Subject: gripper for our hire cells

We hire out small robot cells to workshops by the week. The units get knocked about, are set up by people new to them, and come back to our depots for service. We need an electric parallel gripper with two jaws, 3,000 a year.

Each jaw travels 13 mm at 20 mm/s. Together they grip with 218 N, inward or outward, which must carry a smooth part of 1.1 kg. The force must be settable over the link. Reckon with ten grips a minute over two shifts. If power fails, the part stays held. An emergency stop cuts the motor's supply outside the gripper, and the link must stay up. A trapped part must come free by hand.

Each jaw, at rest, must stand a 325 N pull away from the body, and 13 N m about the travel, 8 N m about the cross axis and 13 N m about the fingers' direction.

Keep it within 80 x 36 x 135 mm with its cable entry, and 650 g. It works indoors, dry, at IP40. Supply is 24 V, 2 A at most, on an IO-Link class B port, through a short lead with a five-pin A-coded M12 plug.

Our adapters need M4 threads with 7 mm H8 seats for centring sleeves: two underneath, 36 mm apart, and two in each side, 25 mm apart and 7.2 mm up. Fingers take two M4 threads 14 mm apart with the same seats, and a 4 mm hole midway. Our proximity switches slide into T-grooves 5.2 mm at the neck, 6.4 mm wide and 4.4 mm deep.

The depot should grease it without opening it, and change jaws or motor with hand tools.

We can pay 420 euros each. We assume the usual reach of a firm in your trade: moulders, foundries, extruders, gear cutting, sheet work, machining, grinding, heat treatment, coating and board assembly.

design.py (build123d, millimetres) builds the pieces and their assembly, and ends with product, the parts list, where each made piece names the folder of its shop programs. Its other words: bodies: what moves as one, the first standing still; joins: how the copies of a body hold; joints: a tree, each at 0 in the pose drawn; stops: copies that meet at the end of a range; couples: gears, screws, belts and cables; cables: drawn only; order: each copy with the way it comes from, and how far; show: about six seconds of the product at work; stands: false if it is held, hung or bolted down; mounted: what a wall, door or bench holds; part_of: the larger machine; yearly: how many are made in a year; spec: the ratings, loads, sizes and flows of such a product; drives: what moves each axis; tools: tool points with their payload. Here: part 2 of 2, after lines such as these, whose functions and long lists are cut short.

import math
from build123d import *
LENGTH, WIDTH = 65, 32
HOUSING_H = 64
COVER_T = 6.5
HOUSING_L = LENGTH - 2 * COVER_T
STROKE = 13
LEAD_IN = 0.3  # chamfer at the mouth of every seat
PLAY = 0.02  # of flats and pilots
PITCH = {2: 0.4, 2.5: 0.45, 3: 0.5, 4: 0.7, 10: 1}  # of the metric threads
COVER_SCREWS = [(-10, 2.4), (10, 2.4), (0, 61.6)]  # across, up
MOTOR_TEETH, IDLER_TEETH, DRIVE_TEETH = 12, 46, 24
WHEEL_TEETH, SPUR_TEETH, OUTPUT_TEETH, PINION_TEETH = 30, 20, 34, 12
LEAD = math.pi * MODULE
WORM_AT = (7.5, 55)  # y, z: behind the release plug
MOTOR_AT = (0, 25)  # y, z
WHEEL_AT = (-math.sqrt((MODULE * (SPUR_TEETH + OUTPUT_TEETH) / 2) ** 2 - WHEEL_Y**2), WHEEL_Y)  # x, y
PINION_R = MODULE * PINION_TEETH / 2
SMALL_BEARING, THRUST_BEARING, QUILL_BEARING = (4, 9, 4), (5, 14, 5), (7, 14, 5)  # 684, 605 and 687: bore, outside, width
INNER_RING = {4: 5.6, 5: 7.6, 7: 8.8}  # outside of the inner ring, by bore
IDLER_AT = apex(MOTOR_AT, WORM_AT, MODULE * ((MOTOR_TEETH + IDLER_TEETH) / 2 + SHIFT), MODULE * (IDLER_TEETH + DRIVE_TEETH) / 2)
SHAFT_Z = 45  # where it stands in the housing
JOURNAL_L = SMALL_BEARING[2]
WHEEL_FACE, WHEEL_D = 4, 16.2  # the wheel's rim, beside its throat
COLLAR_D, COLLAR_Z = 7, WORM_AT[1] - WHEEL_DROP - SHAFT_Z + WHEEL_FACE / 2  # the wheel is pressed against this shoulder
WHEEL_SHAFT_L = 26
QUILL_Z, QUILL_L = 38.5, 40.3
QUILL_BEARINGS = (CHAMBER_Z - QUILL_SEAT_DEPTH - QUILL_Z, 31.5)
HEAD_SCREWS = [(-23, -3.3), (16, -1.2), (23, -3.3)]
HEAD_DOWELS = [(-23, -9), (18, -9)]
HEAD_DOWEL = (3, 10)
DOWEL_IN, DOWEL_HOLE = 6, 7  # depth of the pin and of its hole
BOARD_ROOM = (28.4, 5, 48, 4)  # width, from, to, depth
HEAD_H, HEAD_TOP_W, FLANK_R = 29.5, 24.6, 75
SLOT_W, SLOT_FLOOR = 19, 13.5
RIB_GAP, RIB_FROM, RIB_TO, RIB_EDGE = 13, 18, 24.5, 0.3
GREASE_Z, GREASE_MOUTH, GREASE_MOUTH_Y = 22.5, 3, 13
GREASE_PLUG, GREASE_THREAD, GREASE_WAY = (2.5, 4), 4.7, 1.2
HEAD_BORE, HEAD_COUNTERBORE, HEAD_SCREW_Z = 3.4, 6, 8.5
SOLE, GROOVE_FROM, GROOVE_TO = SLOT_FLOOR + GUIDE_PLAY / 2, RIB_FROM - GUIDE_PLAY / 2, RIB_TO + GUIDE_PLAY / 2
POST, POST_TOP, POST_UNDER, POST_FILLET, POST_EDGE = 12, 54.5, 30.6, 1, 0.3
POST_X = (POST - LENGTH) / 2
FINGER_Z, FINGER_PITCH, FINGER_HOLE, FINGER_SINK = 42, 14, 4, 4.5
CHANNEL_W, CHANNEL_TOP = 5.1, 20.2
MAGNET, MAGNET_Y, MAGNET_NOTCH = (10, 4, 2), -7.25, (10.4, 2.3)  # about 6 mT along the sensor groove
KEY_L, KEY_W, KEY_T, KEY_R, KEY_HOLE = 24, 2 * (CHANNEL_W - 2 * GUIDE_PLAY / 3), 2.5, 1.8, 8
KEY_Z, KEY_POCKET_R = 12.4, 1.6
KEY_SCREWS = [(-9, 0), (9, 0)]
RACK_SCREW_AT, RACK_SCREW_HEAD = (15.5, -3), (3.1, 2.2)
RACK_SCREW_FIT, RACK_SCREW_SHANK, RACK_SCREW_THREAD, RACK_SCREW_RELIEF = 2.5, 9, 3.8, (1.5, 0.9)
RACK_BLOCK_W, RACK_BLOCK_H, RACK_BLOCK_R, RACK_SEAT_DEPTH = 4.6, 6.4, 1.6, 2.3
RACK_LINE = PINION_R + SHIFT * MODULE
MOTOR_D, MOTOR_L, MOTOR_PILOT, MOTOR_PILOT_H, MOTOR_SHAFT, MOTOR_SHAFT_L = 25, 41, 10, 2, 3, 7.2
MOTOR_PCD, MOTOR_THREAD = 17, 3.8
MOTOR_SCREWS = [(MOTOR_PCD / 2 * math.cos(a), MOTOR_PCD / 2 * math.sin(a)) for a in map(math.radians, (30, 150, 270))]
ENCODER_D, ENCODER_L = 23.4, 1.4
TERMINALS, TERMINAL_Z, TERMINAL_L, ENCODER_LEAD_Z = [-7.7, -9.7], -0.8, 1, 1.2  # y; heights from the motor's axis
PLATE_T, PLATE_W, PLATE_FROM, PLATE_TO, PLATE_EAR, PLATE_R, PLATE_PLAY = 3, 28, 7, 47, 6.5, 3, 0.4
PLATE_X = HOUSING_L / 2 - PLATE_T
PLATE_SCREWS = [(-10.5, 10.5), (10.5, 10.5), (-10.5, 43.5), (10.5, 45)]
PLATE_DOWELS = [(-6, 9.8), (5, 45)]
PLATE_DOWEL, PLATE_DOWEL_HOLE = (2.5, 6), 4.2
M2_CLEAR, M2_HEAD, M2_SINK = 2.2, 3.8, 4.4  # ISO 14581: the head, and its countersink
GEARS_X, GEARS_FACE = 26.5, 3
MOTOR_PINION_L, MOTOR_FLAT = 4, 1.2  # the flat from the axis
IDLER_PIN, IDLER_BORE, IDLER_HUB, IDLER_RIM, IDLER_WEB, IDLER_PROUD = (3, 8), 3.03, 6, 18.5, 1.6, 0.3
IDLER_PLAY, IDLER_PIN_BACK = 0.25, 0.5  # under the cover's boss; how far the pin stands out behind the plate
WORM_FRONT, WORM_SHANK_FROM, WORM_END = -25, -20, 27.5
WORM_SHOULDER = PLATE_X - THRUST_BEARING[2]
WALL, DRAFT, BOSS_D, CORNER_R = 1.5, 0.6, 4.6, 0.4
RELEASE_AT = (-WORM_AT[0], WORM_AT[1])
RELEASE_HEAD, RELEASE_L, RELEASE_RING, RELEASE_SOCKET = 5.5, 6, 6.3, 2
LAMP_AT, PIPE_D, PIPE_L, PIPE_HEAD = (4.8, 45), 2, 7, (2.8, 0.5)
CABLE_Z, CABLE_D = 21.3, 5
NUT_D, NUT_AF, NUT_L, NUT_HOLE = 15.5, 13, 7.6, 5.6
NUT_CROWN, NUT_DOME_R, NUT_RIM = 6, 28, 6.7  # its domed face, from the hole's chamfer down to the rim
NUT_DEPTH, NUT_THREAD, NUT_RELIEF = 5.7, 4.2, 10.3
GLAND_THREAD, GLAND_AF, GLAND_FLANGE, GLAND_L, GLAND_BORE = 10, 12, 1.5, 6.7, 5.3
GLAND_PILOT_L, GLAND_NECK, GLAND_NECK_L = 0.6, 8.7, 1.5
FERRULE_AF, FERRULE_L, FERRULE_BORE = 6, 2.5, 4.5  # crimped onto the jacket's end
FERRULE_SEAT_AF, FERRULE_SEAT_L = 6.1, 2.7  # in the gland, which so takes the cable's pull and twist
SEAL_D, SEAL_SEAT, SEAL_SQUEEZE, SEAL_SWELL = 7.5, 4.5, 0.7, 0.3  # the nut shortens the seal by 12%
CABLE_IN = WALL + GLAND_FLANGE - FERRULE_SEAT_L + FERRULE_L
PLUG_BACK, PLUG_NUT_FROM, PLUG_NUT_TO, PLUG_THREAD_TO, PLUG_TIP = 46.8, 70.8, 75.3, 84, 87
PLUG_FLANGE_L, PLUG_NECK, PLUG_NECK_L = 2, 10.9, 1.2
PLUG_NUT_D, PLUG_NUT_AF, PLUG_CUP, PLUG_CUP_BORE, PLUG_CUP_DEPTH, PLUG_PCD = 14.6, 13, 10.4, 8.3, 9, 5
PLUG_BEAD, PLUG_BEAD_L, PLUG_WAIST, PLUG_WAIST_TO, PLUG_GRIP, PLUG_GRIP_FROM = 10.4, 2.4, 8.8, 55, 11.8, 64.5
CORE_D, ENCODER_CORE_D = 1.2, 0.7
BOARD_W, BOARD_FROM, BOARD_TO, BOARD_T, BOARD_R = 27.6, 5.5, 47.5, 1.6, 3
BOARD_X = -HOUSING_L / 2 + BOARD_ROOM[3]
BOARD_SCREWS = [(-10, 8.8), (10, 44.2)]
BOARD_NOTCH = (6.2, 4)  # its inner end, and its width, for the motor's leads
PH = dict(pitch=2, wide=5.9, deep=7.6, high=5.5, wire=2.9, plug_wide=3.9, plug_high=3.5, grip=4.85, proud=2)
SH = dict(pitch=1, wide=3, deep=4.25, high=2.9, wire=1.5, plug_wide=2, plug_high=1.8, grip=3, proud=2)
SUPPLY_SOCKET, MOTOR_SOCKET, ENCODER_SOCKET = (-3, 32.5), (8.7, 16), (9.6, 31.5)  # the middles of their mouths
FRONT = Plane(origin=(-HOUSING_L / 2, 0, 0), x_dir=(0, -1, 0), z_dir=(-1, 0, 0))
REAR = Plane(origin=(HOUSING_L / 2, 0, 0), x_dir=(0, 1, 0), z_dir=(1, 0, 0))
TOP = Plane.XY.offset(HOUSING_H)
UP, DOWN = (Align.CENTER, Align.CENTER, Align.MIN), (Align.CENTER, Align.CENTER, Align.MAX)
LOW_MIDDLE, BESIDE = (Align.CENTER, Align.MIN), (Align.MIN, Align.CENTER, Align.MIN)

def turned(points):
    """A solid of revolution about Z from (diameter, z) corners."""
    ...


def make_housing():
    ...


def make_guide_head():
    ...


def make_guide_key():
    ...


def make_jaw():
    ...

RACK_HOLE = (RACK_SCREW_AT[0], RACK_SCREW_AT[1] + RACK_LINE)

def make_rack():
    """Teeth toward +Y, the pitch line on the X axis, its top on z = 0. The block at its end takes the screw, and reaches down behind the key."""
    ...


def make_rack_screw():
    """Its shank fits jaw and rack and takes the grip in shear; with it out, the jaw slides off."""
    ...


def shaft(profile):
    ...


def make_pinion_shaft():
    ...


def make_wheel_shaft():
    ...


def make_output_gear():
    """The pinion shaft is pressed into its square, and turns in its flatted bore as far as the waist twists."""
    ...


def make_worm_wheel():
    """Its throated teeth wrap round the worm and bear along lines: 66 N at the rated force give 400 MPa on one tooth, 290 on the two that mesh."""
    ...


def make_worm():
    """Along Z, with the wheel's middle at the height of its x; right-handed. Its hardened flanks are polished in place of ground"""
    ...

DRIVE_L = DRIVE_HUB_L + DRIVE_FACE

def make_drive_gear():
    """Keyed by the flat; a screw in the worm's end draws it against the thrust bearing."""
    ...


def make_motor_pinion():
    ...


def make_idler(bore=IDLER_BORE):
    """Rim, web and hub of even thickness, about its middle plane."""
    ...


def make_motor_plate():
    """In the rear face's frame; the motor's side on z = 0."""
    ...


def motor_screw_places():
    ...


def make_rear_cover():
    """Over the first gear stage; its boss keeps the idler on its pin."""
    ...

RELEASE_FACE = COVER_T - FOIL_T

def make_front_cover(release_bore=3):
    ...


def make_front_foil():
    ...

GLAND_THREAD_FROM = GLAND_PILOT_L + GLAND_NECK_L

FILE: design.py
def make_gland_body():
    """Its flange under z = 0; M10 x 1."""
    with BuildPart() as gland:
        with BuildSketch():
            RegularPolygon(GLAND_AF / 2, 6, major_radius=False)
        extrude(amount=-GLAND_FLANGE)
        add(shaft([(GLAND_THREAD, 0), (GLAND_THREAD, GLAND_PILOT_L), (GLAND_NECK, GLAND_PILOT_L), (GLAND_NECK, GLAND_THREAD_FROM), (GLAND_THREAD, GLAND_THREAD_FROM),
                   (GLAND_THREAD, GLAND_L - 0.5), (GLAND_THREAD - 1, GLAND_L)]))
        with Locations((0, 0, GLAND_L)):
            CounterBoreHole(GLAND_BORE / 2, SEAL_D / 2, SEAL_SEAT)
        with BuildSketch(Plane.XY.offset(-GLAND_FLANGE)):
            RegularPolygon(FERRULE_SEAT_AF / 2, 6, major_radius=False)
        extrude(amount=FERRULE_SEAT_L, mode=Mode.SUBTRACT)
    return gland.part


def make_gland_nut():
    with BuildPart() as nut:
        with BuildSketch(Plane.XZ):
            with BuildLine():
                inside = [(NUT_CROWN, NUT_L), (NUT_HOLE, NUT_L - 0.2), (NUT_HOLE, NUT_DEPTH), (NUT_RELIEF, NUT_DEPTH), (NUT_RELIEF, NUT_THREAD), (GLAND_THREAD, NUT_THREAD), (GLAND_THREAD, 0)]
                wall = Polyline(*[(d / 2, z) for d, z in (*inside, (NUT_D, 0), (NUT_D, NUT_RIM - LEAD_IN), (NUT_D - 2 * LEAD_IN, NUT_RIM))])
                RadiusArc(wall @ 0, wall @ 1, NUT_DOME_R)
            make_face()
        revolve(axis=Axis.Z)
        Box(NUT_D + 1, NUT_AF, NUT_L, align=UP, mode=Mode.INTERSECT)
    return nut.part


def board_outline():
    with BuildSketch() as outline:
        with Locations((0, BOARD_FROM)):
            RectangleRounded(BOARD_W, BOARD_TO - BOARD_FROM, BOARD_R, align=LOW_MIDDLE)
        with Locations((BOARD_NOTCH[0] + BOARD_W / 2, MOTOR_AT[1])):
            SlotOverall(BOARD_W, BOARD_NOTCH[1], mode=Mode.SUBTRACT)
    return outline.sketch


def make_board():
    with BuildPart() as board:
        extrude(board_outline(), BOARD_T)
        with Locations(*BOARD_SCREWS):
            Hole(M2_CLEAR / 2)
    return board.part


# ---- Bought parts
def make_motor():
    """Its front face on z = 0, the can toward -Z, with the encoder at its end."""
    cap = MOTOR_L - 5
    with BuildPart() as motor:
        add(shaft([(ENCODER_D, -MOTOR_L - ENCODER_L), (ENCODER_D, -MOTOR_L), (MOTOR_D - 0.6, 0.5 - MOTOR_L), (MOTOR_D - 0.6, -cap), (MOTOR_D, -cap), (MOTOR_D, -0.5),
                   (MOTOR_D - 1, 0), (MOTOR_PILOT - PLAY, 0), (MOTOR_PILOT - PLAY, MOTOR_PILOT_H - LEAD_IN), (MOTOR_PILOT - 2 * LEAD_IN, MOTOR_PILOT_H)]))
        with Locations((0, 0, MOTOR_PILOT_H)):
            Cylinder(MOTOR_SHAFT / 2 + PLAY, MOTOR_PILOT_H + 10, align=DOWN, mode=Mode.SUBTRACT)
        with Locations(*MOTOR_SCREWS):
            Cylinder(1, MOTOR_THREAD, align=DOWN, mode=Mode.SUBTRACT)
        with Locations(*[(y, TERMINAL_Z, -MOTOR_L - ENCODER_L) for y in TERMINALS]):
            Box(0.5, 1.6, TERMINAL_L, align=DOWN)
    return motor.part


def make_motor_shaft():
    with BuildPart() as rotor:
        add(shaft([(MOTOR_SHAFT, -9.95), (MOTOR_SHAFT, MOTOR_SHAFT_L - LEAD_IN), (MOTOR_SHAFT - 2 * LEAD_IN, MOTOR_SHAFT_L)]))
        with Locations((MOTOR_FLAT, 0, MOTOR_SHAFT_L)):
            Box(MOTOR_SHAFT, MOTOR_SHAFT, MOTOR_PINION_L, align=(Align.MIN, Align.CENTER, Align.MAX), mode=Mode.SUBTRACT)
    return rotor.part


def raceway(d, width):
    """Where the row of balls runs in the inner ring"""
    return [(d, width / 2 - 0.6), (d - 0.5, width / 2 - 0.3), (d - 0.5, width / 2 + 0.3), (d, width / 2 + 0.6)]


def make_inner_ring(bore, outside, width):
    return turned([(bore, 0), (INNER_RING[bore], 0), *raceway(INNER_RING[bore], width), (INNER_RING[bore], width), (bore, width)])


def make_outer_ring(bore, outside, width):
    """With its balls, and its shields, which stand back from both faces."""
    inside, rim = INNER_RING[bore] + 0.1, outside - (INNER_RING[bore] - bore)
    return turned([(inside, 0.3), (rim, 0.3), (rim, 0), (outside, 0), (outside, width), (rim, width), (rim, width - 0.3), (inside, width - 0.3), *raceway(inside, width)[::-1]])


def make_dowel(d, length):
    return shaft([(d - 0.2, 0), (d, 0.35), (d, length - 0.15), (d - 0.3, length)])


def make_set_screw(d, length, key):
    with BuildPart() as screw:
        add(shaft([(d - 0.6, -length), (d, 0.3 - length), (d, -0.25), (d - 0.5, 0)]))
        with BuildSketch():
            RegularPolygon(key / 2, 6, major_radius=False)
        extrude(amount=-0.6 * d, mode=Mode.SUBTRACT)
    return screw.part


def make_cap_screw(d, length, head, key):
    with BuildPart() as screw:
        add(shaft([(0.8 * d, -length), (d, 0.1 * d - length), (d, 0), (head, 0), (head, 0.9 * d), (head - 0.2 * d, d)]))
        with BuildSketch(Plane.XY.offset(d)):
            RegularPolygon(key / 2, 6, major_radius=False)
        extrude(amount=-0.55 * d, mode=Mode.SUBTRACT)
    return screw.part


def make_countersunk_screw(d, length, head, sink, lobes):
    """With a hexalobular socket of that size over its lobes, or else a hexagon socket."""
    with BuildPart() as screw:
        add(shaft([(0.8 * d, -length), (d, 0.1 * d - length), (d, (d - sink) / 2), (head, (head - sink) / 2), (head, 0)]))
        with BuildSketch():
            if lobes:
                Circle(lobes / 2)
                with PolarLocations(0.54 * lobes, 6):
                    Circle(0.18 * lobes, mode=Mode.SUBTRACT)
            else:
                RegularPolygon(RELEASE_SOCKET / 2, 6, major_radius=False)
        extrude(amount=-0.35 * d, mode=Mode.SUBTRACT)
    return screw.part


def make_magnet():
    with BuildPart() as magnet:
        Box(*MAGNET, align=DOWN)
        chamfer(magnet.edges(), 0.15)
    return magnet.part


def make_light_pipe():
    head, high = PIPE_HEAD
    return shaft([(PIPE_D - 0.4, -PIPE_L), (PIPE_D, 0.3 - PIPE_L), (PIPE_D, -high), (head, -high), (head, 0)])


SEAL_FROM = GLAND_L - WALL - SEAL_SEAT


def make_cable_seal():
    bore, outside = CABLE_D - SEAL_SWELL, SEAL_D + SEAL_SWELL
    return turned([(bore, SEAL_FROM), (outside, SEAL_FROM), (outside, NUT_DEPTH + SEAL_SQUEEZE), (bore, NUT_DEPTH + SEAL_SQUEEZE)])


def make_ferrule():
    """As crimped."""
    with BuildPart() as ferrule:
        with BuildSketch():
            RegularPolygon(FERRULE_AF / 2, 6, major_radius=False)
            Circle(FERRULE_BORE / 2, mode=Mode.SUBTRACT)
        extrude(amount=FERRULE_L)
    return ferrule.part


def pin_places():
    return [Location(), *PolarLocations(PLUG_PCD / 2, 4)]


def make_plug_pin():
    floor = PLUG_TIP - PLUG_CUP_DEPTH
    return shaft([(1.6, floor - 4), (1.6, floor - 2), (1, floor - 2), (1, PLUG_TIP - 1.4), (0.4, PLUG_TIP - 1)])


def make_lead():
    """The cable with its moulded plug."""
    waist, grip, cup, floor = PLUG_WAIST / 2, PLUG_GRIP / 2, PLUG_CUP / 2, PLUG_TIP - PLUG_CUP_DEPTH
    bead_to = PLUG_BACK + PLUG_BEAD_L
    with BuildPart() as body:
        with BuildSketch(Plane.XZ):
            with BuildLine():
                Polyline((waist, PLUG_BACK), (0, PLUG_BACK), (0, floor), (PLUG_CUP_BORE / 2, floor), (PLUG_CUP_BORE / 2, PLUG_TIP), (cup, PLUG_TIP), (cup, PLUG_NUT_TO),
                         (waist, PLUG_NUT_TO), (waist, PLUG_NUT_FROM), (grip, PLUG_NUT_FROM), (grip, PLUG_GRIP_FROM))
                Spline((grip, PLUG_GRIP_FROM), (waist, PLUG_WAIST_TO), tangents=[(0, -1), (0, -1)])
                Line((waist, PLUG_WAIST_TO), (waist, bead_to))
                Polyline((waist, bead_to), (PLUG_BEAD / 2, bead_to - 0.3), (PLUG_BEAD / 2, bead_to - 0.9), (waist, PLUG_BACK))
            make_face()
        revolve(axis=Axis.Z)
        with Locations(Rot(0, 0, -45) * Pos(PLUG_CUP_BORE / 2, 0, floor)):  # the A-coding's key
            Cylinder(0.75, PLUG_CUP_DEPTH - 1, align=UP)
        add(shaft([(FERRULE_BORE, -CABLE_IN), (FERRULE_BORE, FERRULE_L - CABLE_IN), (CABLE_D, FERRULE_L - CABLE_IN), (CABLE_D, PLUG_BACK)]))
        with Locations(*pin_places()):
            add(make_plug_pin(), mode=Mode.SUBTRACT)
    return body.part


def make_plug_ring():
    turns = int(PLUG_THREAD_TO - PLUG_NUT_TO - PLUG_NECK_L)
    crests = [(d, PLUG_THREAD_TO - turns + k + z) for k in range(turns) for d, z in ((PLUG_NECK, 0), (12, 0.4), (12, 0.6))]
    with BuildPart() as ring:
        add(turned([(PLUG_WAIST, PLUG_NUT_FROM), (PLUG_NUT_AF - 0.2, PLUG_NUT_FROM), (PLUG_NUT_D, PLUG_NUT_FROM + 0.5), (PLUG_NUT_D, PLUG_NUT_TO - 0.4), (PLUG_NUT_D - 0.8, PLUG_NUT_TO),
                    (PLUG_NECK, PLUG_NUT_TO), *crests, (PLUG_NECK, PLUG_THREAD_TO), (PLUG_CUP, PLUG_THREAD_TO), (PLUG_CUP, PLUG_NUT_TO), (PLUG_WAIST, PLUG_NUT_TO)]))
        with PolarLocations(PLUG_NUT_AF / 2, 6, 30):  # spanner flats behind a round flange
            Box(PLUG_NUT_D, PLUG_NUT_D, PLUG_NUT_TO - PLUG_FLANGE_L, align=BESIDE, mode=Mode.SUBTRACT)
    return ring.part


def make_socket(ways, kind):
    """Stands on z = 0 with its mouth on y = 0, open toward -Y; a slot in its roof keys the plug."""
    span = kind["pitch"] * (ways - 1)
    with BuildPart() as socket:
        Box(span + kind["wide"], kind["deep"], kind["high"], align=(Align.CENTER, Align.MIN, Align.MIN))
        with Locations((0, 0, kind["wire"])):
            Box(span + kind["plug_wide"], 2 * kind["grip"], kind["plug_high"], mode=Mode.SUBTRACT)
            Box(span + 0.9, 2 * kind["grip"], kind["high"], align=UP, mode=Mode.SUBTRACT)
    return socket.part


def make_wire_plug(ways, kind):
    span, long = kind["pitch"] * (ways - 1), kind["proud"] + kind["grip"]
    with BuildPart() as plug:
        with Locations((0, -kind["proud"], kind["wire"])):
            Box(span + kind["plug_wide"] + 2 * PLAY, long, kind["plug_high"], align=(Align.CENTER, Align.MIN, Align.CENTER))
            Box(span + 0.8, long, kind["high"] - kind["wire"], align=(Align.CENTER, Align.MIN, Align.MIN))
    return plug.part


def meshing(at, turn, teeth, other_at, other_teeth):
    """The turn of a second wheel that puts its gaps on the teeth of the first."""
    line = math.degrees(math.atan2(other_at[1] - at[1], other_at[0] - at[0]))
    return line + 180 - (180 - (line - turn) * teeth) % 360 / other_teeth


WHEEL_TURN = meshing((0, 0), 0, OUTPUT_TEETH, WHEEL_AT, SPUR_TEETH)
WORM_TURN = (180 - WHEEL_TEETH * (90 - WHEEL_TURN)) % 360
IDLER_TURN = meshing(WORM_AT, WORM_TURN, DRIVE_TEETH, IDLER_AT, IDLER_TEETH)
MOTOR_TURN = meshing(IDLER_AT, IDLER_TURN, IDLER_TEETH, MOTOR_AT, MOTOR_TEETH)


def along_x(x, at, turn=0):
    """A place on an axis along +X through (y, z)."""
    return REAR.location * Location((*at, x - HOUSING_L / 2), (0, 0, turn))


if __name__ == "__main__":
    head, front, rear = TOP.location, FRONT.location, REAR.location
    sides = [head, head * Rot(0, 0, 180)]
    pinion, wheel = Pos(0, 0, QUILL_Z), Pos(*WHEEL_AT, SHAFT_Z) * Rot(0, 0, WHEEL_TURN)
    worm = along_x(0, WORM_AT, WORM_TURN)
    plate = along_x(PLATE_X, (0, 0))
    board = front * Pos(0, 0, -BOARD_ROOM[3])
    cord = front * Pos(0, CABLE_Z, COVER_T)
    supply, motor_leads = board * Pos(*SUPPLY_SOCKET, BOARD_T), board * Pos(*MOTOR_SOCKET, BOARD_T) * Rot(0, 0, 180)
    encoder_leads = board * Pos(*ENCODER_SOCKET, BOARD_T)
    small_seats = [wheel, wheel * Pos(0, 0, WHEEL_SHAFT_L - JOURNAL_L), worm * Pos(0, 0, WORM_SHANK_FROM - JOURNAL_L)]
    quill_seats = [pinion * Pos(0, 0, z) for z in QUILL_BEARINGS]
    jaw, rack, rack_screw, magnet, plug_pin = make_jaw(), make_rack(), make_rack_screw(), make_magnet(), make_plug_pin()
    small_inner, small_outer = make_inner_ring(*SMALL_BEARING), make_outer_ring(*SMALL_BEARING)
    quill_inner, quill_outer = make_inner_ring(*QUILL_BEARING), make_outer_ring(*QUILL_BEARING)
    grease_plug, head_dowel, plate_dowel = make_set_screw(*GREASE_PLUG, 1.3), make_dowel(*HEAD_DOWEL), make_dowel(*PLATE_DOWEL)
    head_screw, board_screw = make_cap_screw(3, 16, 5.5, 2.5), make_cap_screw(2, 5, 3.8, 1.5)
    cover_screw, plate_screw = make_countersunk_screw(2, 10, M2_HEAD, M2_SINK, 1.75), make_countersunk_screw(2, 6, M2_HEAD, M2_SINK, 1.75)
    assembly = Compound(children=[
        Location() * make_housing(),  # Housing-1
        head * make_guide_head(),  # Guide head-1
        *[side * jaw for side in sides],  # Jaw
        *[side * Pos(0, -RACK_LINE, CHANNEL_TOP) * rack for side in sides],  # Rack
        *[side * Pos(*RACK_SCREW_AT, HEAD_H - RACK_SCREW_HEAD[1]) * rack_screw for side in sides],  # Rack screw
        *[side * Pos(0, MAGNET_Y, SOLE + MAGNET_NOTCH[1]) * magnet for side in sides],  # Magnet
        head * Pos(0, 0, KEY_Z) * make_guide_key(),  # Guide key-1
        *[head * Pos(*at, KEY_Z + KEY_T) * plate_screw for at in KEY_SCREWS],  # Key screw
        *[side * Location((0, -GREASE_MOUTH_Y, GREASE_Z), (90, 0, 0)) * grease_plug for side in sides],  # Grease plug
        *[head * Pos(*at, -DOWEL_IN) * head_dowel for at in HEAD_DOWELS],  # Head dowel
        *[head * Pos(*at, HEAD_SCREW_Z) * head_screw for at in HEAD_SCREWS],  # Head screw
        pinion * make_pinion_shaft(),  # Pinion shaft-1
        pinion * make_output_gear(),  # Output gear-1
        wheel * make_wheel_shaft(),  # Wheel shaft-1
        wheel * Pos(0, 0, COLLAR_Z - WHEEL_FACE / 2) * make_worm_wheel(),  # Worm wheel-1
        worm * make_worm(),  # Worm-1
        worm * Pos(0, 0, PLATE_X) * make_drive_gear(),  # Drive gear-1
        worm * Pos(0, 0, PLATE_X + DRIVE_L) * plate_screw,  # Gear screw-1
        *[place * small_inner for place in small_seats],  # Bearing 684 inner ring
        *[place * small_outer for place in small_seats],  # Bearing 684 outer ring
        *[place * quill_inner for place in quill_seats],  # Bearing 687 inner ring
        *[place * quill_outer for place in quill_seats],  # Bearing 687 outer ring
        worm * Pos(0, 0, WORM_SHOULDER) * make_inner_ring(*THRUST_BEARING),  # Bearing 605 inner ring-1
        worm * Pos(0, 0, WORM_SHOULDER) * make_outer_ring(*THRUST_BEARING),  # Bearing 605 outer ring-1
        plate * make_motor_plate(),  # Motor plate-1
        along_x(PLATE_X, MOTOR_AT) * make_motor(),  # Motor-1
        along_x(PLATE_X, MOTOR_AT, MOTOR_TURN) * make_motor_shaft(),  # Motor shaft-1
        along_x(PLATE_X + MOTOR_SHAFT_L - MOTOR_PINION_L, MOTOR_AT, MOTOR_TURN) * make_motor_pinion(),  # Motor pinion-1
        along_x(GEARS_X + GEARS_FACE / 2, IDLER_AT, IDLER_TURN) * make_idler(),  # Idler-1
        along_x(PLATE_X - IDLER_PIN_BACK, IDLER_AT) * make_dowel(*IDLER_PIN),  # Idler pin-1
        *[plate * Pos(*at, PLATE_T - PLATE_DOWEL[1] - 0.2) * plate_dowel for at in PLATE_DOWELS],  # Plate dowel
        *[plate * Pos(*at, PLATE_T) * plate_screw for at in motor_screw_places() + PLATE_SCREWS],  # Plate screw
        rear * make_rear_cover(),  # Rear cover-1
        front * make_front_cover(),  # Front cover-1
        *[end * Pos(*at, COVER_T) * cover_screw for end in (front, rear) for at in COVER_SCREWS],  # Cover screw
        front * Pos(0, 0, RELEASE_FACE) * make_front_foil(),  # Front foil-1
        front * Pos(*RELEASE_AT, RELEASE_FACE) * make_countersunk_screw(3, RELEASE_L, RELEASE_HEAD, RELEASE_RING, 0),  # Release plug-1
        front * Pos(*LAMP_AT, RELEASE_FACE - 0.1) * make_light_pipe(),  # Light pipe-1
        cord * Pos(0, 0, -WALL) * make_gland_body(),  # Gland body-1
        cord * make_cable_seal(),  # Cable seal-1
        cord * make_gland_nut(),  # Gland nut-1
        cord * make_lead(),  # Cable-1
        cord * Pos(0, 0, -CABLE_IN) * make_ferrule(),  # Cable ferrule-1
        cord * make_plug_ring(),  # Plug ring-1
        *[cord * place * plug_pin for place in pin_places()],  # Plug pin
        board * make_board(),  # Board-1
        *[board * Pos(*at, BOARD_T) * board_screw for at in BOARD_SCREWS],  # Board screw
        supply * make_socket(5, PH),  # Supply socket-1
        supply * make_wire_plug(5, PH),  # Supply plug-1
        motor_leads * make_socket(2, PH),  # Motor socket-1
        motor_leads * make_wire_plug(2, PH),  # Motor plug-1
        encoder_leads * make_socket(4, SH),  # Encoder socket-1
        encoder_leads * make_wire_plug(4, SH),  # Encoder plug-1
    ])


def copies(name, *numbers):
    return [f"{name}-{n}" for n in numbers]


def bearing(size, n):
    return [f"Bearing {size} inner ring-{n}", f"Bearing {size} outer ring-{n}"]


def put(names, way=None, travel=0, **more):
    return {"put": names if isinstance(names, list) else [names], **({"from": way, "travel": travel} if way else {}), **more}


def thread(d, start, end, male=True, pitch=None):
    return {"male": male, "d": d, "pitch": pitch or PITCH[d], "from": start, "to": end}


def countersunk_entry(name, d, length, sink, finish, grams):
    return {"bought": name, "material": "stainless steel", "finish": finish, "grams": grams, "threads": [thread(d, [0, 0, (d - sink) / 2], [0, 0, -length])]}


def ring_entries(size, sizes, inner_grams, outer_grams):
    name = f"shielded deep groove ball bearing {size}, {' x '.join(map(str, sizes))}"
    return {f"Bearing {size} {ring} ring": {"bought": name, "material": "bearing steel, 60 HRC", "finish": "steel", "grams": grams} for ring, grams in (("inner", inner_grams), ("outer", outer_grams))}


def dowel_entry(d, length):
    return {"bought": f"hardened dowel pin {d} m6 x {length}, steel, ISO 8734", "material": "hardened steel, 60 HRC", "finish": "ground steel", "grams": round(d * d * length * 0.0061, 2)}


X, Y, Z, BACK_X, BACK_Y, BACK_Z = [1, 0, 0], [0, 1, 0], [0, 0, 1], [-1, 0, 0], [0, -1, 0], [0, 0, -1]
MOTOR = "brushed DC servo motor 25 x 41, 24 V, 7500 rpm, 26 mN m continuous at 0.9 A, with a two-channel encoder of 32 lines, 3.3 V, and leads"
CORDSET = "moulded cordset M12 A, 5 pins, straight plug, 4 A, PUR cable 5 x 0.34 mm2"
CASE_STEEL = "case-hardening steel 16MnCr5"
ARM = 40  # from the middle of a jaw's guide
WIRE_X, ENCODER_WIRE_X = (BOARD_X - BOARD_T - kind["wire"] for kind in (PH, SH))
MOTOR_END = PLATE_X - MOTOR_L - ENCODER_L
CORE_COLOURS = ["white", "grey", "blue", "black", "brown"]  # of M12 pins 2, 5, 3, 4 and 1, as they stand in the supply plug

product = {
    "name": "Electric two-jaw parallel gripper, 218 N",
    "yearly": 3000,
    "pieces": {
        "Housing": {"folder": "housing", "material": "aluminium 6063-T6", "finish": "#3a3a3c anodised"},
        "Guide head": {"folder": "guide_head", "material": "aluminium 6061-T6", "finish": "aluminium"},  # hard anodised without dye
        "Jaw": {"folder": "jaw", "material": "stainless steel 420", "finish": "stainless steel"},
        "Rack": {"folder": "rack", "material": CASE_STEEL, "finish": "steel", "threads": [thread(2, [*RACK_HOLE, -RACK_SEAT_DEPTH], [*RACK_HOLE, -RACK_BLOCK_H], False)]},
        "Rack screw": {"folder": "rack_screw", "material": "stainless steel 303", "finish": "stainless steel",
                       "threads": [thread(2, [0, 0, -RACK_SCREW_SHANK - RACK_SCREW_RELIEF[1]], [0, 0, -RACK_SCREW_SHANK - RACK_SCREW_THREAD])]},
        "Guide key": {"folder": "guide_key", "material": "phosphor bronze", "finish": "bronze"},
        "Pinion shaft": {"folder": "pinion_shaft", "material": "alloy steel 42CrMo4", "finish": "steel"},
        "Output gear": {"folder": "output_gear", "material": CASE_STEEL, "finish": "steel"},
        "Wheel shaft": {"folder": "wheel_shaft", "material": CASE_STEEL, "finish": "steel"},
        "Worm wheel": {"folder": "worm_wheel", "material": "phosphor bronze", "finish": "bronze"},
        "Worm": {"folder": "worm", "material": CASE_STEEL, "finish": "steel"},
        "Drive gear": {"folder": "drive_gear", "material": "brass C360", "finish": "brass"},
        "Idler": {"folder": "idler", "material": "acetal (POM)", "finish": "white plastic"},
        "Motor pinion": {"folder": "motor_pinion", "material": "brass C360", "finish": "brass"},
        "Motor plate": {"folder": "motor_plate", "material": "aluminium 6061-T6", "finish": "aluminium"},
        "Front cover": {"folder": "front_cover", "material": "PA6-GF30", "finish": "#333335 plastic"},
        "Rear cover": {"folder": "rear_cover", "material": "PA6-GF30", "finish": "#333335 plastic"},
        "Front foil": {"folder": "front_foil", "material": "PC", "finish": "#505053 plastic"},
        "Gland body": {"folder": "gland_body", "material": "brass C360", "finish": "brass", "threads": [thread(GLAND_THREAD, [0, 0, GLAND_THREAD_FROM], [0, 0, GLAND_L])]},
        "Gland nut": {"folder": "gland_nut", "material": "acetal (POM)", "finish": "#2c2c2e plastic", "threads": [thread(GLAND_THREAD, [0, 0, 0], [0, 0, NUT_THREAD], False)]},
        "Board": {"folder": "board", "material": "FR4", "finish": "green"},
        "Motor": {"bought": MOTOR, "material": "steel", "finish": "zinc steel", "grams": 89, "threads": [thread(2, [y, z, 0], [y, z, -MOTOR_THREAD], False) for y, z in MOTOR_SCREWS]},
        "Motor shaft": {"bought": MOTOR, "material": "steel", "finish": "steel", "grams": 0.9},
        "Bearing 684 inner ring": {"bought": "BEARING 684"},
        "Bearing 684 outer ring": {"bought": "BEARING 684"},
        **ring_entries(687, QUILL_BEARING, 0.9, 2),
        **ring_entries(605, THRUST_BEARING, 1, 2.5),
        "Grease plug": {"bought": "ISO4026 M2.5x4", "finish": "zinc steel"},
        "Head dowel": dowel_entry(*HEAD_DOWEL),
        "Plate dowel": dowel_entry(*PLATE_DOWEL),
        "Idler pin": dowel_entry(*IDLER_PIN),
        "Magnet": {"bought": "neodymium block magnet 10 x 4 x 2, N45H, magnetised through its thickness", "material": "NdFeB", "finish": "nickel", "grams": 0.6},
        "Head screw": {"bought": "ISO4762 M3x16"},
        "Board screw": {"bought": "ISO4762 M2x5"},
        "Cover screw": countersunk_entry("countersunk hexalobular screw ISO 14581 M2 x 10, T6", 2, 10, M2_SINK, "steel", 0.24),
        "Plate screw": countersunk_entry("countersunk hexalobular screw ISO 14581 M2 x 6, T6", 2, 6, M2_SINK, "steel", 0.16),
        "Gear screw": countersunk_entry("countersunk hexalobular screw ISO 14581 M2 x 6, T6", 2, 6, M2_SINK, "steel", 0.16),
        "Key screw": countersunk_entry("countersunk hexalobular screw ISO 14581 M2 x 6, T6", 2, 6, M2_SINK, "steel", 0.16),
        "Release plug": countersunk_entry("countersunk hexagon socket screw M3 x 6, head 5.5", 3, RELEASE_L, RELEASE_RING, "nickel", 0.38),
        "Light pipe": {"bought": "headed light pipe 2 x 7, head 2.8", "material": "PC", "finish": "clear", "grams": 0.03},
        "Cable seal": {"bought": "sealing insert for an M10 cable gland, cable 4 to 5.3", "material": "rubber NBR", "finish": "black rubber", "grams": 0.15},
        "Cable": {"bought": CORDSET, "material": "PUR and copper", "finish": "#2c2c2e plastic", "grams": 13},
        "Cable ferrule": {"bought": "strain relief crimp ferrule for a 5 mm cable, hexagon 6, 2.5 long", "material": "brass, nickel plated", "finish": "nickel", "grams": 0.3},
        "Plug ring": {"bought": CORDSET, "material": "brass, nickel plated", "finish": "nickel", "grams": 4},
        "Plug pin": {"bought": CORDSET, "material": "brass, gold plated", "finish": "gold", "grams": 0.05},
        "Supply socket": {"bought": "JST PH socket S5B-PH-SM4-TB, 5 pins, 2 A", "material": "PA6", "finish": "white plastic", "grams": 0.5},
        "Supply plug": {"bought": "JST PH plug PHR-5 with crimp contacts, 2 A", "material": "PA6", "finish": "white plastic", "grams": 0.3},
        "Motor socket": {"bought": "JST PH socket S2B-PH-SM4-TB, 2 pins, 2 A", "material": "PA6", "finish": "white plastic", "grams": 0.3},
        "Motor plug": {"bought": "JST PH plug PHR-2 with crimp contacts, 2 A", "material": "PA6", "finish": "white plastic", "grams": 0.15},
        "Encoder socket": {"bought": "JST SH socket SM04B-SRSS-TB, 4 pins, 1 A", "material": "PA6", "finish": "white plastic", "grams": 0.1},
        "Encoder plug": {"bought": "JST SH plug SHR-04V-S with crimp contacts, 1 A", "material": "PA6", "finish": "white plastic", "grams": 0.05},
    },
    "bodies": {
        "frame": ["Housing-1"],
        "near jaw": ["Jaw-1", "Rack-1", "Rack screw-1", "Magnet-1"],
        "far jaw": ["Jaw-2", "Rack-2", "Rack screw-2", "Magnet-2"],
        "pinion": ["Pinion shaft-1", "Output gear-1", *copies("Bearing 687 inner ring", 1, 2)],  # the pinion lags behind its gear by the waist's twist
        "wheel": ["Wheel shaft-1", "Worm wheel-1", *copies("Bearing 684 inner ring", 1, 2)],
        "worm": ["Worm-1", "Drive gear-1", "Gear screw-1", "Bearing 684 inner ring-3", "Bearing 605 inner ring-1"],
        "idler": ["Idler-1"],
        "rotor": ["Motor shaft-1", "Motor pinion-1"],
    },
    "joins": [
        *[[f"Magnet-{n}", f"Jaw-{n}", "glue"] for n in (1, 2)],
        *[[f"{name}-{n}", seat_in, "press"] for name, seat_in in (("Head dowel", "Housing-1"), ("Plate dowel", "Housing-1")) for n in (1, 2)],
        ["Pinion shaft-1", "Output gear-1", "press"],
        ["Worm wheel-1", "Wheel shaft-1", "press"],
        *[[f"Bearing 684 inner ring-{n}", part, "press"] for n, part in enumerate(("Wheel shaft-1", "Wheel shaft-1", "Worm-1"), 1)],
        *[[f"Bearing 687 inner ring-{n}", "Output gear-1", "press"] for n in (1, 2)],
        ["Bearing 605 inner ring-1", "Worm-1", "press"],
        ["Motor pinion-1", "Motor shaft-1", "glue"],  # retaining compound on the flatted shaft; the pinion is changed with the motor
        ["Idler pin-1", "Motor plate-1", "press"],
        ["Front foil-1", "Front cover-1", "glue"],
        ["Cable-1", "Cable seal-1", "press"],  # it slides on, and grips only when the nut squeezes it
        ["Cable ferrule-1", "Cable-1", "crimp"],
        *[[f"{name} socket-1", "Board-1", "solder"] for name in ("Supply", "Motor", "Encoder")],
        *[[f"{name} plug-1", f"{name} socket-1", "press"] for name in ("Supply", "Motor", "Encoder")],  # a friction lock, parted by hand
    ],
    "joints": [
        {"name": "grip", "type": "slide", "on": "frame", "moves": "near jaw", "at": [0, -SLOT_W / 4, HOUSING_H + RIB_FROM], "axis": X, "range": [0, STROKE]},
        {"name": "far jaw", "type": "slide", "on": "frame", "moves": "far jaw", "at": [0, SLOT_W / 4, HOUSING_H + RIB_FROM], "axis": BACK_X, "range": [0, STROKE]},
        {"name": "pinion", "type": "hinge", "on": "frame", "moves": "pinion", "at": [0, 0, HOUSING_H], "axis": Z},
        {"name": "wheel", "type": "hinge", "on": "frame", "moves": "wheel", "at": [*WHEEL_AT, WORM_AT[1]], "axis": Z},
        {"name": "worm", "type": "hinge", "on": "frame", "moves": "worm", "at": [0, *WORM_AT], "axis": X},
        {"name": "idler", "type": "hinge", "on": "frame", "moves": "idler", "at": [GEARS_X + GEARS_FACE / 2, *IDLER_AT], "axis": X},
        {"name": "rotor", "type": "hinge", "on": "frame", "moves": "rotor", "at": [PLATE_X, *MOTOR_AT], "axis": X},
    ],
    "couples": [
        {"follows": "pinion", "drive": "grip", "ratio": math.degrees(1 / PINION_R), "between": ["Pinion shaft-1", "Rack-1"]},
        {"follows": "far jaw", "drive": "pinion", "ratio": math.radians(PINION_R), "between": ["Rack-2", "Pinion shaft-1"]},
        {"follows": "wheel", "drive": "pinion", "ratio": -OUTPUT_TEETH / SPUR_TEETH, "between": ["Wheel shaft-1", "Output gear-1"]},
        {"follows": "worm", "drive": "wheel", "ratio": WHEEL_TEETH, "between": ["Worm-1", "Worm wheel-1"]},
        {"follows": "idler", "drive": "worm", "ratio": -DRIVE_TEETH / IDLER_TEETH, "between": ["Idler-1", "Drive gear-1"]},
        {"follows": "rotor", "drive": "idler", "ratio": -IDLER_TEETH / MOTOR_TEETH, "between": ["Motor pinion-1", "Idler-1"]},
    ],
    "stops": [{"joint": joint, "at": at, "between": [f"{name}-{n}", "Guide key-1"]} for n, joint in ((1, "grip"), (2, "far jaw")) for name, at in (("Rack", 0), ("Jaw", STROKE))],

    # 26 mN m x 102 x 0.27 over the pinion's 3 mm give 238 N, and the bridge's limit of 1.3 A gives 350 N. The worm locks itself, so there is no brake.
    # The encoder counts 0.003 mm of jaw travel. The controller homes at 2 mm/s, and slows to that before each stop and each taught workpiece.
    # It finds an unknown one by a fall of 3% in speed, and brakes the rotor within 0.25 mm: at most 227 N of the waist's twist at the top force step,
    # 182 N at the 17 mm/s of the third (185 N), and 90 N at the half speed of the two lower (109 and 153 N).
    # Then it creeps on to the step's current limit, and switches off. The ratings are those of both jaws together
    "drives": [{"joint": "grip", "by": ["Motor-1", "Motor shaft-1"], "rated": 218, "peak": 350, "speed": 20, "brake": False}],
    "tools": [{"on": "Guide head-1", "at": [0, 0, HOUSING_H + FINGER_Z], "payload_kg": 1.1}],
    # IO-Link port class B (IEC 61131-9): two supplies, isolated from each other, both through socket J1.
    # Rail P24: M12 pins 2 and 5 (white and grey cores), 24 V, 2 A at most, fused at 2 A; it feeds only the H-bridge and the isolator's 3.3 V regulator U7 (4 mA).
    #   An emergency stop cuts it outside: the motor stops, the worm holds, and the controller and its link stay up and report the loss.
    # Rail L+: M12 pins 1 and 3 (brown and blue cores), 24 V, 25 mA, for transceiver U4 and regulator U2.
    # Rail +3V3: from U2, 20 mA, for controller U3 with its crystal, the isolator, the encoder, the thermistor and the lamp.
    # Motor: H-bridge U1 (3.6 A; its shunt limits it to 1.3 A at most), with direction and current limit through isolator U5; socket J2, red and black leads.
    # Encoder: socket J3, four leads, to a timer of U3. Commands, position and state: IO-Link on pin 4 (black core).
    "cables": [
        *[{"d": CORE_D, "finish": f"{colour} plastic", "through": [
            ["frame", [-LENGTH / 2 + CABLE_IN, 1.2 * math.sin(math.radians(a)), CABLE_Z + 1.2 * math.cos(math.radians(a))], X],
            ["frame", [WIRE_X, (2 - n) * PH["pitch"] - SUPPLY_SOCKET[0], SUPPLY_SOCKET[1] - PH["proud"]], Z]]} for n, (colour, a) in enumerate(zip(CORE_COLOURS, (108, 36, 180, -36, -108)))],
        *[{"d": CORE_D, "finish": f"{colour} plastic", "through": [
            ["frame", [MOTOR_END - TERMINAL_L, y, MOTOR_AT[1] + TERMINAL_Z], BACK_X],
            ["frame", [BOARD_X - 0.9, y, MOTOR_AT[1] + TERMINAL_Z], BACK_X],
            ["frame", [WIRE_X, y, MOTOR_AT[1] + TERMINAL_Z - 3 * CORE_D], BACK_Z],
            ["frame", [WIRE_X, y, MOTOR_SOCKET[1] + PH["proud"]], BACK_Z]]} for colour, y in zip(("red", "black"), TERMINALS)],
        *[{"d": ENCODER_CORE_D, "finish": f"{colour} plastic", "through": [
            ["frame", [MOTOR_END, y, MOTOR_AT[1] + ENCODER_LEAD_Z], BACK_X],
            ["frame", [BOARD_X - 0.9, y, MOTOR_AT[1] + ENCODER_LEAD_Z], BACK_X],
            ["frame", [ENCODER_WIRE_X, y, ENCODER_SOCKET[1] - SH["proud"]], Z]]}
          for colour, y in zip(("yellow", "green", "orange", "blue"), [(1.5 - n) * SH["pitch"] - ENCODER_SOCKET[0] for n in range(4)])],
    ],
    "order": [
        put("Housing-1"),
        put(copies("Head dowel", 1, 2), Z, 10),
        put(copies("Plate dowel", 1, 2), X, 10),
        # Every bearing is pressed on by its inner ring. All running faces are greased, and all screws in metal take removable thread locker.
        put(bearing(687, 1), Z, 25),
        {"group": "wheel set", "steps": [put("Wheel shaft-1"), put("Worm wheel-1", BACK_Z, 15), put(bearing(684, 1), BACK_Z, 6), put(bearing(684, 2), Z, 6)]},
        put("@wheel set", Z, 25),
        {"group": "worm set", "steps": [put("Worm-1"), put(bearing(605, 1), X, 15)]},
        put("@worm set", path=[[9 * LEAD, 0, 0], [40, 0, 0]], lead=LEAD, at=[0, *WORM_AT]),
        put(bearing(684, 3), BACK_X, 8),
        {"group": "pinion set", "steps": [put("Output gear-1"), put(bearing(687, 2), Z, 12), put("Pinion shaft-1", Z, 45)]},
        put("@pinion set", Z, 30),  # an anvil in the empty motor room bears the lower inner ring
        {"group": "motor set", "steps": [put("Motor plate-1"), put("Idler pin-1", X, 5), put(["Motor-1", "Motor shaft-1"], BACK_X, 10), put(copies("Plate screw", 1, 2, 3), X, 8), put("Motor pinion-1", X, 6)]},
        put("@motor set", X, 50),
        put(copies("Plate screw", 4, 5, 6, 7), X, 12),
        put("Drive gear-1", X, 10),
        put("Gear screw-1", X, 8),
        put("Idler-1", X, 7),
        put("Rear cover-1", X, 8),
        put(copies("Cover screw", 4, 5, 6), X, 14),
        {"group": "head set", "steps": [put("Guide head-1"), put("Guide key-1", Z, 20), put(copies("Key screw", 1, 2), Z, 25), put("Grease plug-1", BACK_Y, 8), put("Grease plug-2", Y, 8)]},
        put("@head set", Z, 22),
        put(copies("Head screw", 1, 2, 3), Z, 40),
        put(copies("Rack", 1, 2), Z, 20),  # each with its block against the key, which times the jaws
        *[step for n in (1, 2) for step in (
            {"group": f"jaw set {n}", "steps": [put(f"Jaw-{n}"), put(f"Magnet-{n}", BACK_Z, 4)]},
            put(f"@jaw set {n}", BACK_X if n == 1 else X, 55))],
        put(copies("Rack screw", 1, 2), Z, 45),
        {"group": "board set", "steps": [put("Board-1"), put(["Supply socket-1", "Motor socket-1", "Encoder socket-1"], BACK_X, 5)]},
        put("@board set", BACK_X, 10),
        put(copies("Board screw", 1, 2), BACK_X, 12),
        put("Motor plug-1", path=[[0, 0, 5.5], [-10, 0, 0]]),
        put("Encoder plug-1", path=[[0, 0, -3.5], [-10, 0, 0]]),
        put("Supply plug-1", path=[[0, 0, -5.5], [-10, 0, 0]]),
        # Nut, seal and cover slide along the jacket while the ferrule is crimped and the cores are plugged in, and the nut is tightened last; here they go on as one set
        {"group": "cord set", "steps": [put(["Cable-1", "Plug ring-1", *copies("Plug pin", 1, 2, 3, 4, 5)]), put("Gland nut-1", X, 12), put("Cable seal-1", X, 12)]},
        {"group": "cover set", "steps": [put("Front cover-1"), put("Light pipe-1", BACK_X, 8), put("Front foil-1", BACK_X, 3), put("Gland body-1", X, 12), put("@cord set", BACK_X, 12),
                                         put("Cable ferrule-1", X, 8)]},
        put("@cover set", BACK_X, 10),
        put([*copies("Cover screw", 1, 2, 3), "Release plug-1"], BACK_X, 14),
    ],
    "show": [{"move": {"grip": STROKE}, "seconds": 1.5}, {"move": {"grip": 0}, "seconds": 1.5}, {"move": {"grip": STROKE}, "seconds": 1.5}, {"move": {"grip": 0}, "seconds": 1.5}],
    "part_of": "robot arm",
    "stands": False,
    "mounted": ["Housing-1"],
    "spec": {
        "grams": 538, "volts": 24, "watts": 48, "ip": 40, "size": [None, WIDTH, HOUSING_H + POST_TOP],
        "mates": [["Housing-1", "M4"], ["Jaw-1", "M4"]],
        "work": [{"drive": "rotor", "by": "motor", "out": "grip", "travel": STROKE, "newtons": 218, "rated": 26}],
        "loads": [*[{"on": f"Jaw-{n}", "newtons": 109, "way": [side, 0, 0], "at": [-side * (POST_X + POST / 2), 0, HOUSING_H + FINGER_Z]} for n, side in ((1, -1), (2, 1))],
                  {"on": "Jaw-1", "newtons": 325, "way": Z, "at": [POST_X, 0, HOUSING_H + FINGER_Z]},
                  # 13, 8 and 13 N m about X, Y and Z, each as a force on a finger
                  *[{"on": "Jaw-1", "newtons": 1000 * moment / ARM, "way": way, "at": [x - STROKE / 2, 0, HOUSING_H + (RIB_FROM + RIB_TO) / 2 + z]}
                    for moment, way, x, z in ((13, Y, 0, ARM), (13, BACK_Y, 0, ARM), (8, Z, -ARM, 0), (13, Y, -ARM, 0))]],
    },
}
